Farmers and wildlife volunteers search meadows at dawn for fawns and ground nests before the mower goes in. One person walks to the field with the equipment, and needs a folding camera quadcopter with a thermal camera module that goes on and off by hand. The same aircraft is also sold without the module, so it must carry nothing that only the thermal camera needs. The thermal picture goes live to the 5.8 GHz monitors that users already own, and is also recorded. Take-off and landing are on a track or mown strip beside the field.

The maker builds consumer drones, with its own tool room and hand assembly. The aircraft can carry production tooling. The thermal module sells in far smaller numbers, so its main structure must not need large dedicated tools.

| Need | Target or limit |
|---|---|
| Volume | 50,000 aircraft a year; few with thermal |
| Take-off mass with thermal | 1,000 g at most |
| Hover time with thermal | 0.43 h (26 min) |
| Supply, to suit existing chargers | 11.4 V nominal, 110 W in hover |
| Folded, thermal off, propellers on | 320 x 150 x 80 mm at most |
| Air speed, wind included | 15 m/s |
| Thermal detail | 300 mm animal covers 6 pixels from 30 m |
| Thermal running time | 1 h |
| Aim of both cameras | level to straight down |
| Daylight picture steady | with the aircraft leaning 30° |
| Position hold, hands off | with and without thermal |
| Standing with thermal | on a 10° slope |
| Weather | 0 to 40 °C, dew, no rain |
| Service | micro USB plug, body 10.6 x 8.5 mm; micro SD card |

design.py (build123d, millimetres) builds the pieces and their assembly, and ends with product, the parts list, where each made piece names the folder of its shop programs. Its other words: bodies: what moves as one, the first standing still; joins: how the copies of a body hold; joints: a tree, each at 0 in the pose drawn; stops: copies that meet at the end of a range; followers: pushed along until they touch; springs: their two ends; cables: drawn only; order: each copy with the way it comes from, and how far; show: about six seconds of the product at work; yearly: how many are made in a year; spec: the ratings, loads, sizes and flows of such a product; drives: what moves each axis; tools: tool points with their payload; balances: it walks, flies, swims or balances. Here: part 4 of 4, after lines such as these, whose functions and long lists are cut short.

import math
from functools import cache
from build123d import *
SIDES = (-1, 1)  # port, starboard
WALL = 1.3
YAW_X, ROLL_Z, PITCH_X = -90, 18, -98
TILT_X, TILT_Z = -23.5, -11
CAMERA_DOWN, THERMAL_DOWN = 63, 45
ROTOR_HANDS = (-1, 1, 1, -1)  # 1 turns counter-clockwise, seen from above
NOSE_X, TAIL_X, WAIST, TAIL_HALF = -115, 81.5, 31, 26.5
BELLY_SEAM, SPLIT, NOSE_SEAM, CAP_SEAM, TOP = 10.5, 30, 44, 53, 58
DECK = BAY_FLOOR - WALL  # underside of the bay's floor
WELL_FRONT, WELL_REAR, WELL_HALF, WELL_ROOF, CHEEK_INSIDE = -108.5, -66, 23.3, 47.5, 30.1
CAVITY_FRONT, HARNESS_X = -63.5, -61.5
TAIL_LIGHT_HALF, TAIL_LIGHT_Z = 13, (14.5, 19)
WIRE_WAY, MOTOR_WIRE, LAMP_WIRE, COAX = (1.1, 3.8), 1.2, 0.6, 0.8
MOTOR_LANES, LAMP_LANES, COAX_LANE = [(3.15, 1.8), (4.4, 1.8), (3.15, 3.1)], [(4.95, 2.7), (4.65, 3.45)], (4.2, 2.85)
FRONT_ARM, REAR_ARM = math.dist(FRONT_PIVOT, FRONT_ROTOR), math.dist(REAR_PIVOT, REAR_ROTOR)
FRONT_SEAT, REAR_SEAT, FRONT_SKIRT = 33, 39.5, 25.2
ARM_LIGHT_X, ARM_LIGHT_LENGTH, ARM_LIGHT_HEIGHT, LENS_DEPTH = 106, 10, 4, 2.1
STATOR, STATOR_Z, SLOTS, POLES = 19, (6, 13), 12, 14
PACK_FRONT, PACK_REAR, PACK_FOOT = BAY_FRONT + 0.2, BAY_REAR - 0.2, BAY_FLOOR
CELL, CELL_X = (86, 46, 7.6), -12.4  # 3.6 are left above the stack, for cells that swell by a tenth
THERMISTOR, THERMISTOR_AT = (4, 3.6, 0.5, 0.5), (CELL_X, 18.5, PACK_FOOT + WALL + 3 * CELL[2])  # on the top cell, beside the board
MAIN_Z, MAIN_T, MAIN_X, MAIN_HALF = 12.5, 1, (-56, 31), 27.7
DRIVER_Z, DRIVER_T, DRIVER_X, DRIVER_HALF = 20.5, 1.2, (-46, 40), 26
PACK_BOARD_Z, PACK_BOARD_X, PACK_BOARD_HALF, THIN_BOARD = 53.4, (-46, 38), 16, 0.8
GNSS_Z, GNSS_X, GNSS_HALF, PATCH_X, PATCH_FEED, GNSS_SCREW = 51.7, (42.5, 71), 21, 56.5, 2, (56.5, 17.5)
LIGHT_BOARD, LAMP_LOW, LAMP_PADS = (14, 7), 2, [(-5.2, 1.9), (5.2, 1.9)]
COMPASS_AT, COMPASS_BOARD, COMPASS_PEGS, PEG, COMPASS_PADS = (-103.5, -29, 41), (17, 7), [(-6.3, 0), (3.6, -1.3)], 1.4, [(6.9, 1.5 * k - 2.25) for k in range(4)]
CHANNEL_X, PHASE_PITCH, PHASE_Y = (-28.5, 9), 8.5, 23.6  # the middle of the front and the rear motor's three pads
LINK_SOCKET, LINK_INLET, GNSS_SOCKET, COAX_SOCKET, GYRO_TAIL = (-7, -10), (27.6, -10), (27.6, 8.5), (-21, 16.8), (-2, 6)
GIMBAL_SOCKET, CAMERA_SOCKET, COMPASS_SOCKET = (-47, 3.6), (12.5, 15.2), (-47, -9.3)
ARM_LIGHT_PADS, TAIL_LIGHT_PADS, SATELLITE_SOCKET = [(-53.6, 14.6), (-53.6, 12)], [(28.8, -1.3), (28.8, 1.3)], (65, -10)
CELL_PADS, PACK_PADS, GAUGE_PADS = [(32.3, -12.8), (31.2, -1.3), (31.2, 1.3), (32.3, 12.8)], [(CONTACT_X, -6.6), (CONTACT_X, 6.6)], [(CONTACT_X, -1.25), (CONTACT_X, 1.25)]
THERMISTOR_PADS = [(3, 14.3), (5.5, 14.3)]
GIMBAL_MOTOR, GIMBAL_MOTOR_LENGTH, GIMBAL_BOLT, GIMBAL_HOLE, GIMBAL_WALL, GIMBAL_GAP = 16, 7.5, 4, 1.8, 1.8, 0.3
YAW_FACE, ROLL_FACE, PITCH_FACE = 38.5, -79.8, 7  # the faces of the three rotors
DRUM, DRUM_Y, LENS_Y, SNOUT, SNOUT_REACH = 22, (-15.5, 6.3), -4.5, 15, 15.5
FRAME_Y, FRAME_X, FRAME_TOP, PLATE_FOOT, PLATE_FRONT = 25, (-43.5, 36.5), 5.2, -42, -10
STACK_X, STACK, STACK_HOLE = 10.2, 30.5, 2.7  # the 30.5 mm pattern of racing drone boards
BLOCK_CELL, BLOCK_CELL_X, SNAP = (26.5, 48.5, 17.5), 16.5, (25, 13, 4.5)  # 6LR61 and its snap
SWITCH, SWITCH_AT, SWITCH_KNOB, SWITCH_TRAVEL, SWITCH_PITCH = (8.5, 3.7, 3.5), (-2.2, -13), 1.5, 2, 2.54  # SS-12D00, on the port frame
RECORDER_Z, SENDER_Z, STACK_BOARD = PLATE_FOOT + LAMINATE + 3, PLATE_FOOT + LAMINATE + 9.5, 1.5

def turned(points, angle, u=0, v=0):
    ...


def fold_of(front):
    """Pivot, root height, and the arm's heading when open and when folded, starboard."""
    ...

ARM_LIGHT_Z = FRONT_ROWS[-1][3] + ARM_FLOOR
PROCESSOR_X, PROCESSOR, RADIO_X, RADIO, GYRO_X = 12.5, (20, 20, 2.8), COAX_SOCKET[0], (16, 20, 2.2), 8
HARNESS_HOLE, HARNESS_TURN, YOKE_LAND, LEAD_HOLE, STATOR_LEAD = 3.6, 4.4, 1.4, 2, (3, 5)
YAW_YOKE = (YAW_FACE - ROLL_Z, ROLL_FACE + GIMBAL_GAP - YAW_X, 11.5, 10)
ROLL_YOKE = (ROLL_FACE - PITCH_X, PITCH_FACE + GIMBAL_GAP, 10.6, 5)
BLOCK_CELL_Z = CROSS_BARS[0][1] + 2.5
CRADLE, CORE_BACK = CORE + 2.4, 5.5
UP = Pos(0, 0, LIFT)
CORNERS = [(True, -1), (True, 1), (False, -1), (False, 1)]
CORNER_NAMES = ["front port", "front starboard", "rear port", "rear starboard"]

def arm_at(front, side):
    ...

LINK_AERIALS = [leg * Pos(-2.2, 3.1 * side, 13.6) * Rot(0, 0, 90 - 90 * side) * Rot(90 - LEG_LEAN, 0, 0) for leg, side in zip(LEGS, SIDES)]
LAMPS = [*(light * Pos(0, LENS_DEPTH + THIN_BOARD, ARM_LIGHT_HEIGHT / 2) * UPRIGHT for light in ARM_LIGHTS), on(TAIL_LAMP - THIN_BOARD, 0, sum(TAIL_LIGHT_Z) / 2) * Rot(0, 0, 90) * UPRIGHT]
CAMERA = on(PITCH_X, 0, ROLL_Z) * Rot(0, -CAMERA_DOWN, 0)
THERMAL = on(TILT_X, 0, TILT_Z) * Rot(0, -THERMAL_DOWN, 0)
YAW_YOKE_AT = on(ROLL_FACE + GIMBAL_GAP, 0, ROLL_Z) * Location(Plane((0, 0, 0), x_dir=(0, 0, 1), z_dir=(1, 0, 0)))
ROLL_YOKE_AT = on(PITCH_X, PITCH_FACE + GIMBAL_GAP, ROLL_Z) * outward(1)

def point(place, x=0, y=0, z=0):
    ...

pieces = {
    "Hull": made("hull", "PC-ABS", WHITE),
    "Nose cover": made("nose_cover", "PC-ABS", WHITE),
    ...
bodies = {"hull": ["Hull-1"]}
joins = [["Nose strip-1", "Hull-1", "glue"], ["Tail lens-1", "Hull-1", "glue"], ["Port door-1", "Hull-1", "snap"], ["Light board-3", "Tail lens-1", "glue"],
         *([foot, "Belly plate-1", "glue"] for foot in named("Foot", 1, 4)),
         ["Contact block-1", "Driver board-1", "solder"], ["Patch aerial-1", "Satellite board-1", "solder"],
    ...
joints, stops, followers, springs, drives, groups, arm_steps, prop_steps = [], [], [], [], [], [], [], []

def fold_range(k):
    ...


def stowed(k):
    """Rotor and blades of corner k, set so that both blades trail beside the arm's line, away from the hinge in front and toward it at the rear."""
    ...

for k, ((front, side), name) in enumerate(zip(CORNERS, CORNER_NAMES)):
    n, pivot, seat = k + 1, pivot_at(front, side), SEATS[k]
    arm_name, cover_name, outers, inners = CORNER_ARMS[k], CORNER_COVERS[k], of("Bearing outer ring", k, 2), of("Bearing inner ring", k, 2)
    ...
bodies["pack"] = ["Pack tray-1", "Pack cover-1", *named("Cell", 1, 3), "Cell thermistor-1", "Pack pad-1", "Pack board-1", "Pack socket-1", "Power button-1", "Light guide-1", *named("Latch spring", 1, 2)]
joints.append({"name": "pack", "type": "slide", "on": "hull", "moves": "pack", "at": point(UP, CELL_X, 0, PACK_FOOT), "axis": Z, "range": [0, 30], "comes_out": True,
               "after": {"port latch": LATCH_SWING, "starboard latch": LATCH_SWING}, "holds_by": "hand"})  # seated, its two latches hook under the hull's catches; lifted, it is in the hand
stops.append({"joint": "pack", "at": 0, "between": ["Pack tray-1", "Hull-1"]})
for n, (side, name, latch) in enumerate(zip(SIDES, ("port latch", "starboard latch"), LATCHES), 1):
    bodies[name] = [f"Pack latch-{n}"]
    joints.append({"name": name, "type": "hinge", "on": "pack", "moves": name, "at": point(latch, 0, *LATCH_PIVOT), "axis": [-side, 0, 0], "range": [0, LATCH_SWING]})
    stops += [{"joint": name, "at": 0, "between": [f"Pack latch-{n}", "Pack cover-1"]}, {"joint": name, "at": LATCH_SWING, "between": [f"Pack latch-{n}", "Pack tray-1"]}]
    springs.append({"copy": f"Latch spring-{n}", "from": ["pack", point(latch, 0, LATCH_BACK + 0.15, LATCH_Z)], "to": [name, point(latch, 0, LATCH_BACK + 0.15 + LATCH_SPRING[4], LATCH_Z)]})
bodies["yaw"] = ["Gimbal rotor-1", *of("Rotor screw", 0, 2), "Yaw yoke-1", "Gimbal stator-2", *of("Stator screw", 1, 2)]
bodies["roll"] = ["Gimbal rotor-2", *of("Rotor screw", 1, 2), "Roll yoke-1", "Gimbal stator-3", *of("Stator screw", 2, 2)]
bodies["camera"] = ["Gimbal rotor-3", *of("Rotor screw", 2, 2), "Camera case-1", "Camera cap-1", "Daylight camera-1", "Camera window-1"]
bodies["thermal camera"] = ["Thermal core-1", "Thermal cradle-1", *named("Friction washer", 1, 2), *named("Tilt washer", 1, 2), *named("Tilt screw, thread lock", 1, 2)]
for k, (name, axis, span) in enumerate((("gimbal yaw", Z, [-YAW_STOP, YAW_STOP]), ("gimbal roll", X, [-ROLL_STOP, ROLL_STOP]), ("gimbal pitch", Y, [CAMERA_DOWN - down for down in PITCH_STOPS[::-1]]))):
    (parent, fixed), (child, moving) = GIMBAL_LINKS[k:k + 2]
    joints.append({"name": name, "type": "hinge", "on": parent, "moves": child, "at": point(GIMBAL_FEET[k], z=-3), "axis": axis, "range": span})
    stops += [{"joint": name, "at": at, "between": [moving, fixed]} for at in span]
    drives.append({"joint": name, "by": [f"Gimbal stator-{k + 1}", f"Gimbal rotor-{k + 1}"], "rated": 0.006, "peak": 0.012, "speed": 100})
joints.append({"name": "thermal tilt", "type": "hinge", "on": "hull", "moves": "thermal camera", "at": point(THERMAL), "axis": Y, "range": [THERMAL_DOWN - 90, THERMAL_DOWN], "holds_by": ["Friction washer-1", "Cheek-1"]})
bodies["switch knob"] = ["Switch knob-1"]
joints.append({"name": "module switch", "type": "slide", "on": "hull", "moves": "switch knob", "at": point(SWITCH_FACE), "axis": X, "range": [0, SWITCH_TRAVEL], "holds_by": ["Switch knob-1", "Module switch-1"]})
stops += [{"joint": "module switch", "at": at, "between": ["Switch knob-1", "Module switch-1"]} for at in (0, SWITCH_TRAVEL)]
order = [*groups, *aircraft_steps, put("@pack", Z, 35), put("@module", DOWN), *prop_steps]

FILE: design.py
# Supply rails
#   The power button boots the monitor from the cells. The gauge's bus leaves the pack through two transistors that pass 3.3 V at most and open with the discharge switch; its outer pull-ups hang on a diode, which leaves no way round the switch
#   11.4 V, 2 A: driver board > link lead > main board; there 5 V 2 A (lamps, ranger) and 3.3 V 2 A (controller, video and radio modules, sensors, camera, satellite and compass boards)
#   Module, 9 V 0.4 A: block battery > snap > slide switch > transmitter, whose 5 V outlet feeds recorder and thermal core
# Drivers and inputs
#   Rotor motors, 8 A peak: a six-MOSFET bridge each on the driver board, by three 0.35 mm2 wires through hinge and arm; position from the back EMF, no brake
#   Gimbal motors, 0.4 A: an MP6536 each on the main board; a strand of six wires each (phases and encoder), which are threaded through the hollow shafts and then clipped into one 14-way plug
#   Daylight camera: four data lanes, clock, control and supply, in two strands of micro-coaxial cable through the hollow shafts
#   Lamps: a MOSFET on the main board, two wires each. Link aerials: coaxial leads through arm and hinge to the radio module's two sockets
#   Inertial unit (flat lead) and flow camera (soldered): SPI. Ranger (soldered): a driver, and a 60 dB amplifier to an analogue input. Receiver and compass: a four-way lead each
#   Stop: the power button opens the pack's discharge switch; a stick command or a lost link stops the bridges' pulses
cables = []


def cable(d, colour, *corners):
    """A lead through corners (body, place), each rounded to the radius that it bears."""
    spots, through = [Vector(place) for _, place in corners], []
    legs = [b - a for a, b in zip(spots, spots[1:])]
    for k, ((body, _), p) in enumerate(zip(corners, spots)):
        before, after = legs[max(k - 1, 0)], legs[min(k, len(legs) - 1)]
        a, b, turn = before.normalized(), after.normalized(), before.get_angle(after)
        run = min(3.8 * d * math.tan(math.radians(turn / 2)), before.length * (0.95 if k == 1 else 0.48), after.length * (0.95 if k == len(legs) - 1 else 0.48))
        ends = [(p - a * run, a), (p + b * run, b)] if turn > 20 else [(p, (a + b).normalized())]
        through += [[body, [round(v, 2) for v in q], [round(v, 3) for v in heading]] for q, heading in ends]
    cables.append({"d": d, "finish": f"{colour} plastic", "through": through})


def along(body, place, *points, side=1):
    return [(body, point(place, x, y * side, z)) for x, y, z in points]


def round_collar(beside, z, hand):
    """A lead's way past the hinge's collar, into the arm."""
    return [(-0.23 * beside, beside * hand, z), (0.6, beside * hand, z), (4.6, (beside - 1.75) * hand, z), (10, (beside - 1.75) * hand, z + 0.3)]


MAIN_TOP, UNDER_MAIN, FLAT, STRAND, MOUTH = MAIN_Z + MAIN_T, MAIN_Z - 1.4, 0.5, 0.7, 2.6  # a socket's mouth lies so far from its middle
for k, ((front, side), name) in enumerate(zip(CORNERS, CORNER_NAMES)):
    (px, py), root, *_ = fold_of(front)
    hull = lambda *points: along("hull", UP, *points, side=side)
    in_arm = lambda *points: along(f"{name} arm", arm_at(front, side), *points, side=side)
    length, seat, hand = (FRONT_ARM, FRONT_SEAT, -1) if front else (REAR_ARM, REAR_SEAT, 1)
    # Three motor wires pass the hinge pin side by side, on the inner side of the fold
    for colour, (beside, above), lane, pad in zip(("red", "yellow", "black"), MOTOR_LANES, (-1.3, 1.3, 0), (0, hand, -hand)):
        x, z, pad_x = px - beside * hand, root + above, CHANNEL_X[not front] + pad * PHASE_PITCH
        if front:
            lane_y, lane_z = (25.4, 17.1) if above < 2 else (24.4, 17.4)
            inside = [(pad_x, PHASE_Y, DRIVER_Z + 1), (pad_x, PHASE_Y, lane_z - 0.4), *[(-41, lane_y, lane_z)] * (pad > -1), (x, lane_y, z)]
        else:
            drop_y, lane_y, lane_z = (21.8, 25.2, 14.4 + beside / 1.6) if above < 2 else (20.5, 18.9, 16.2)
            inside = [(pad_x, PHASE_Y, DRIVER_Z + 1), (pad_x, PHASE_Y, lane_z), (26, lane_y, lane_z), (x, drop_y, lane_z), (x, drop_y, z)]
        run_z, riser = (23, length - 9.4) if front else (38.2, length - 7.4)
        cable(MOTOR_WIRE, colour, *hull(*inside, (x, WAIST + 2, z)),
              *in_arm(*round_collar(beside, z, hand), (30, (lane + 1) * hand * (1 if front else 0.8), run_z), (length - 24, lane * hand, run_z), (riser, lane * hand, run_z), (length - 7.8, lane * hand, seat + STATOR_Z[0] - 1.3)))
    if front:
        # The lamp's two wires and the aerial's lead lie beside them
        for colour, (pad_x, pad_y), (u, v), (beside, above) in zip(("red", "black"), ARM_LIGHT_PADS, LAMP_PADS, LAMP_LANES):
            x, z, lamp = px + beside, root + above, LAMPS[k] * Pos(u, v + LIGHT_BOARD[1] / 2 - LAMP_LOW, 0)
            lamp_x, lamp_z = ARM_LIGHT_X + u * side, ARM_LIGHT_Z + LIGHT_BOARD[1] / 2 + v
            cable(LAMP_WIRE, colour, *hull((pad_x, pad_y, MAIN_TOP - 0.4), (pad_x, pad_y, z + 4), (pad_x, 23, z + 4), (x, 28.2, z), (x, WAIST + 2, z)),
                  *in_arm(*round_collar(beside, z, hand), (30, -3.3, z + 3.6), (lamp_x - 9, -1.7, 20 + above / 2), (lamp_x, -1.5, lamp_z)), (f"{name} arm", point(lamp, z=0.3)))
        (sx, sy), x, z, ahead = COAX_SOCKET, px + COAX_LANE[0], root + COAX_LANE[1], MAIN_X[0] - 3
        cable(COAX, "grey", *hull((sx - 0.6, sy, UNDER_MAIN), (ahead, sy, UNDER_MAIN), (ahead, sy, z + 2), (x - 1.2, 23.8, z + 2.6), (x, 28.2, z), (x, WAIST + 2, z)),
              *in_arm(*round_collar(COAX_LANE[0], z, hand), (22, -1.5, 25), (40, 2.8, 26.2), (length - 14, 3, 26.2), (length - 3.4, 3.4, 26.2)), (f"{name} arm", point(LINK_AERIALS[k], 0, 8.2, 0.7)))

hull = lambda *points: along("hull", UP, *points)
for colour, (x, y), (u, v) in zip(("red", "black"), TAIL_LIGHT_PADS, LAMP_PADS):
    z = TAIL_LIGHT_Z[0] + 1.5
    cable(LAMP_WIRE, colour, *hull((x, y, MAIN_TOP - 0.4), (x, y, z), (60, u, z)), *along("hull", LAMPS[2] * Pos(u, v + LIGHT_BOARD[1] / 2 - LAMP_LOW, 0), (0, 0, -6), (0, 0, 0.3)))
(x, y), (ix, _), (gx, gy), (sx, sy), (cx, cy) = LINK_SOCKET, LINK_INLET, GNSS_SOCKET, SATELLITE_SOCKET, COMPASS_SOCKET
for k, colour in enumerate(("red", "red", "black", "black", *["white"] * 6)):  # link lead
    lane, behind = y + 4.5 - k, MAIN_X[1] + 2.2
    cable(FLAT, colour, *hull((ix + MOUTH, lane, UNDER_MAIN), (behind, lane, UNDER_MAIN), (behind, lane, DRIVER_Z - 1.4), (x + MOUTH, lane, DRIVER_Z - 1.4)))
for k, colour in enumerate(("red", "black", "white", "white")):  # satellite lead
    low, high = gy + k - 1.5, sy + k - 1.5
    cable(FLAT, colour, *hull((gx + MOUTH, low, UNDER_MAIN), (sx - 12, low, UNDER_MAIN), (sx - 12, high, DECK), (sx - 12, high, GNSS_Z - 1.4), (sx - MOUTH, high, GNSS_Z - 1.4)))
for k, (colour, (x, y)) in enumerate(zip(("red", "black", "white", "white"), turned(COMPASS_PADS, 0, *COMPASS_AT[:2]))):  # compass lead, over the gimbal's hood
    pin_y, lane, z = cy + k - 1.5, 0.6 * k - 6, WELL_ROOF + 2.7
    cable(FLAT, colour, *hull((cx - MOUTH, pin_y, UNDER_MAIN), (HARNESS_X, pin_y, UNDER_MAIN), (HARNESS_X, lane, DECK - 2), (HARNESS_X, lane, z), (x + 6, y + 8, z), (x, y, z), (x, y, COMPASS_AT[2] + 0.3)))
cable(0.3, "orange", *hull((*GYRO_TAIL, MAIN_TOP), (GYRO_TAIL[0], GYRO_TAIL[1] - 2, MAIN_TOP + 3.2), (GYRO_X - 6, GYRO_TAIL[1] - 2, MAIN_TOP + 3.2)))

# The gimbal's harness: a strand for each motor and two for the camera, side by side. It is wrapped in cloth tape where it passes the yokes
FLOOR, OVER_HOOD = GIMBAL_MOTOR_LENGTH - GIMBAL_GAP, WELL_ROOF + 4
YOKES = [("yaw", YAW_YOKE_AT, *YAW_YOKE[:2]), ("roll", ROLL_YOKE_AT, *ROLL_YOKE[:2])]


def through_gimbal(lanes, to_camera):
    """From the top of the shaft, through as many motors as there are lanes, to the next motor's foot or to the camera."""
    corners, foot = hull((HARNESS_X, -lanes[0], OVER_HOOD), (YAW_X, -lanes[0], OVER_HOOD), (YAW_X, -lanes[0], YAW_FACE + FLOOR)), FLOOR + GIMBAL_WALL + 1.9
    for k, (lane, (body, place, reach, ahead)) in enumerate(zip(lanes, YOKES), 1):
        turn, end = reach - HARNESS_TURN, STATOR_LEAD if k == len(lanes) and not to_camera else (0, lane)
        corners += along(body, place, (turn, lane, -ahead), (turn, lane, foot), (*end, foot), (*end, FLOOR - 0.1))
    return corners + along("camera", CAMERA, (0, PITCH_FACE - 2, -lanes[-1] - 0.38), (0, LENS_Y + 5, -lanes[-1] - 0.38)) * to_camera


(x, y), (cx, cy), (lead_x, lead_y) = GIMBAL_SOCKET, CAMERA_SOCKET, STATOR_LEAD
from_socket = lambda pin_y, lane: hull((x - MOUTH, pin_y, UNDER_MAIN), (x - MOUTH - 3, pin_y, UNDER_MAIN), (HARNESS_X, lane, UNDER_MAIN))
cable(STRAND, "black", *from_socket(y - 4.5, -2.2), *hull((HARNESS_X, -2.2, OVER_HOOD), (YAW_X + lead_x, -lead_y, OVER_HOOD), (YAW_X + lead_x, -lead_y, YAW_FACE + GIMBAL_MOTOR_LENGTH - 0.1)))
for pin_y, lanes in ((y - 1.5, [1.13]), (y + 1.5, [0.38, 0.75])):
    cable(STRAND, "black", *from_socket(pin_y, -lanes[0]), *through_gimbal(lanes, False))
for lanes in ([-0.38, 0], [-1.13, -0.75]):
    lane = -lanes[0]
    cable(STRAND, "grey", *hull((cx - 4, cy + lane - 0.75, MAIN_Z - 1), (cx - 14, lane + 12.5, UNDER_MAIN), (HARNESS_X, lane + 12.5, UNDER_MAIN), (HARNESS_X, lane + 4, DECK - 2), (HARNESS_X, lane + 4, DECK + 4),
                                (HARNESS_X, lane, NOSE_SEAM)), *through_gimbal(lanes, True))

# Inside the pack: cells to board, the taps between the cells, board to socket, and board to thermistor
pack = lambda *points: along("pack", UP, *points)
cell_end, socket_top = CELL_X + CELL[0] / 2, PACK_FOOT + WALL + 8
for colour, d, (x, y), (to_y, level) in zip(("black", "blue", "white", "red"), (2, 0.8, 0.8, 2), CELL_PADS, ((-17, 0.7), (-1.3, 1.05), (1.3, 2), (14, 2.3))):
    cable(d, colour, *pack((x, y, PACK_BOARD_Z + 0.5), (cell_end + d / 2, to_y, PACK_FOOT + WALL + level * CELL[2])))
for colour, d, (x, y) in zip(("black", "red", "green", "yellow"), (2, 2, 0.8, 0.8), (*PACK_PADS, *GAUGE_PADS)):
    cable(d, colour, *pack((x, y, PACK_BOARD_Z + 0.5), (x, y, socket_top)))
for side, (x, y) in zip(SIDES, THERMISTOR_PADS):
    tail = Vector(THERMISTOR_AT) + (THERMISTOR[0] / 2, THERMISTOR[1] / 4 * side, THERMISTOR[2] / 2)
    cable(0.4, "black", *pack((x, y, PACK_BOARD_Z + 0.5), (x, y, tail.Z), (x, tail.Y, tail.Z), tail))

# The module: snap to switch and transmitter, transmitter to recorder, recorder to core
sender_top, recorder_top, snap_y, snap_z = SENDER_Z + STACK_BOARD, RECORDER_Z + STACK_BOARD, 1.6 - FRAME_Y, BLOCK_CELL_Z + (BLOCK_CELL[2] - SNAP[1]) / 2
(x, z), pin_y, plus_x = SWITCH_AT, SWITCH[2] + 2 - FRAME_Y, BLOCK_CELL_X - 6.35
cable(1, "red", *hull((BLOCK_CELL_X - 1, snap_y, snap_z), (BLOCK_CELL_X - 1, snap_y, snap_z - 11), (x - SWITCH_PITCH, snap_y, snap_z - 11), (x - SWITCH_PITCH, pin_y, z - 0.2)))
cable(1, "red", *hull((x, pin_y, z - 0.2), (x, pin_y, sender_top + 6), (plus_x, -15.5, sender_top + 6), (plus_x, -15.5, sender_top)))
cable(1, "black", *hull((BLOCK_CELL_X + 1, snap_y, snap_z), (BLOCK_CELL_X + 1, snap_y, snap_z - 8), (plus_x + 3, -15.5, sender_top + 5), (plus_x + 3, -15.5, sender_top)))
# The core's leads rise ahead of the transmitter and lie in a bow above it, which pays out as the camera tilts down
CORE_LEAD_X, LEAD_BOW, LEAD_BOW_Z = STACK_X - 19.1, 6, (sender_top + 6, TILT_Z + 2.5)
for k, colour in enumerate(("red", "black", "yellow"), -1):
    bow = [(CORE_LEAD_X + out, k, z) for z, outs in zip(LEAD_BOW_Z, ((0, LEAD_BOW), (LEAD_BOW, 0))) for out in outs]
    cable(FLAT, colour, *hull((STACK_X + 1.5 * k, 14, SENDER_Z), (STACK_X + 1.5 * k, 14, recorder_top)))
    cable(FLAT, colour, *hull((STACK_X - 17, k, recorder_top), (CORE_LEAD_X, k, recorder_top + 4.5), *bow), *along("thermal camera", THERMAL, (CORE_BACK + 6, k, 0), (CORE_BACK, k, 0)))

spin = lambda turns: {f"{name} rotor": 360 * turns * hand for name, hand in zip(CORNER_NAMES, ROTOR_HANDS)}
product = {
    "name": "Folding camera quadcopter drone with thermal module",
    "yearly": 50000,  # the aircraft's run; far fewer get the module
    "pieces": pieces, "bodies": bodies, "joins": joins, "joints": joints, "stops": stops, "followers": followers, "springs": springs, "drives": drives, "cables": cables, "order": order,
    "balances": True,
    "show": [{"move": {**spin(2), "gimbal pitch": CAMERA_DOWN, "thermal tilt": THERMAL_DOWN, "gimbal yaw": 18, "gimbal roll": -20}, "seconds": 1.2, "steady": True},
             {"move": {**spin(4), "gimbal yaw": -18, "gimbal roll": 20}, "seconds": 1.2, "steady": True},
             {"move": {**spin(6), "gimbal yaw": 0, "gimbal roll": 0, "gimbal pitch": CAMERA_DOWN - 90, "thermal tilt": THERMAL_DOWN - 90}, "seconds": 1.2, "steady": True},
             {"move": {joint: at + spin(6).get(joint, 0) for k in range(4) for joint, at in stowed(k).items()}, "seconds": 0.8},
             {"move": {f"{CORNER_NAMES[k]} fold": fold_range(k) for k in (2, 3)}, "seconds": 1},
             {"move": {f"{CORNER_NAMES[k]} fold": fold_range(k) for k in (0, 1)}, "seconds": 1}],
    "tools": [{"on": "Daylight camera-1", "at": point(CAMERA, -SNOUT_REACH, LENS_Y), "payload_kg": 0}],
    "spec": {"grams": 912, "volts": 11.4, "watts": 110, "run_hours": 0.43},  # with the module
}
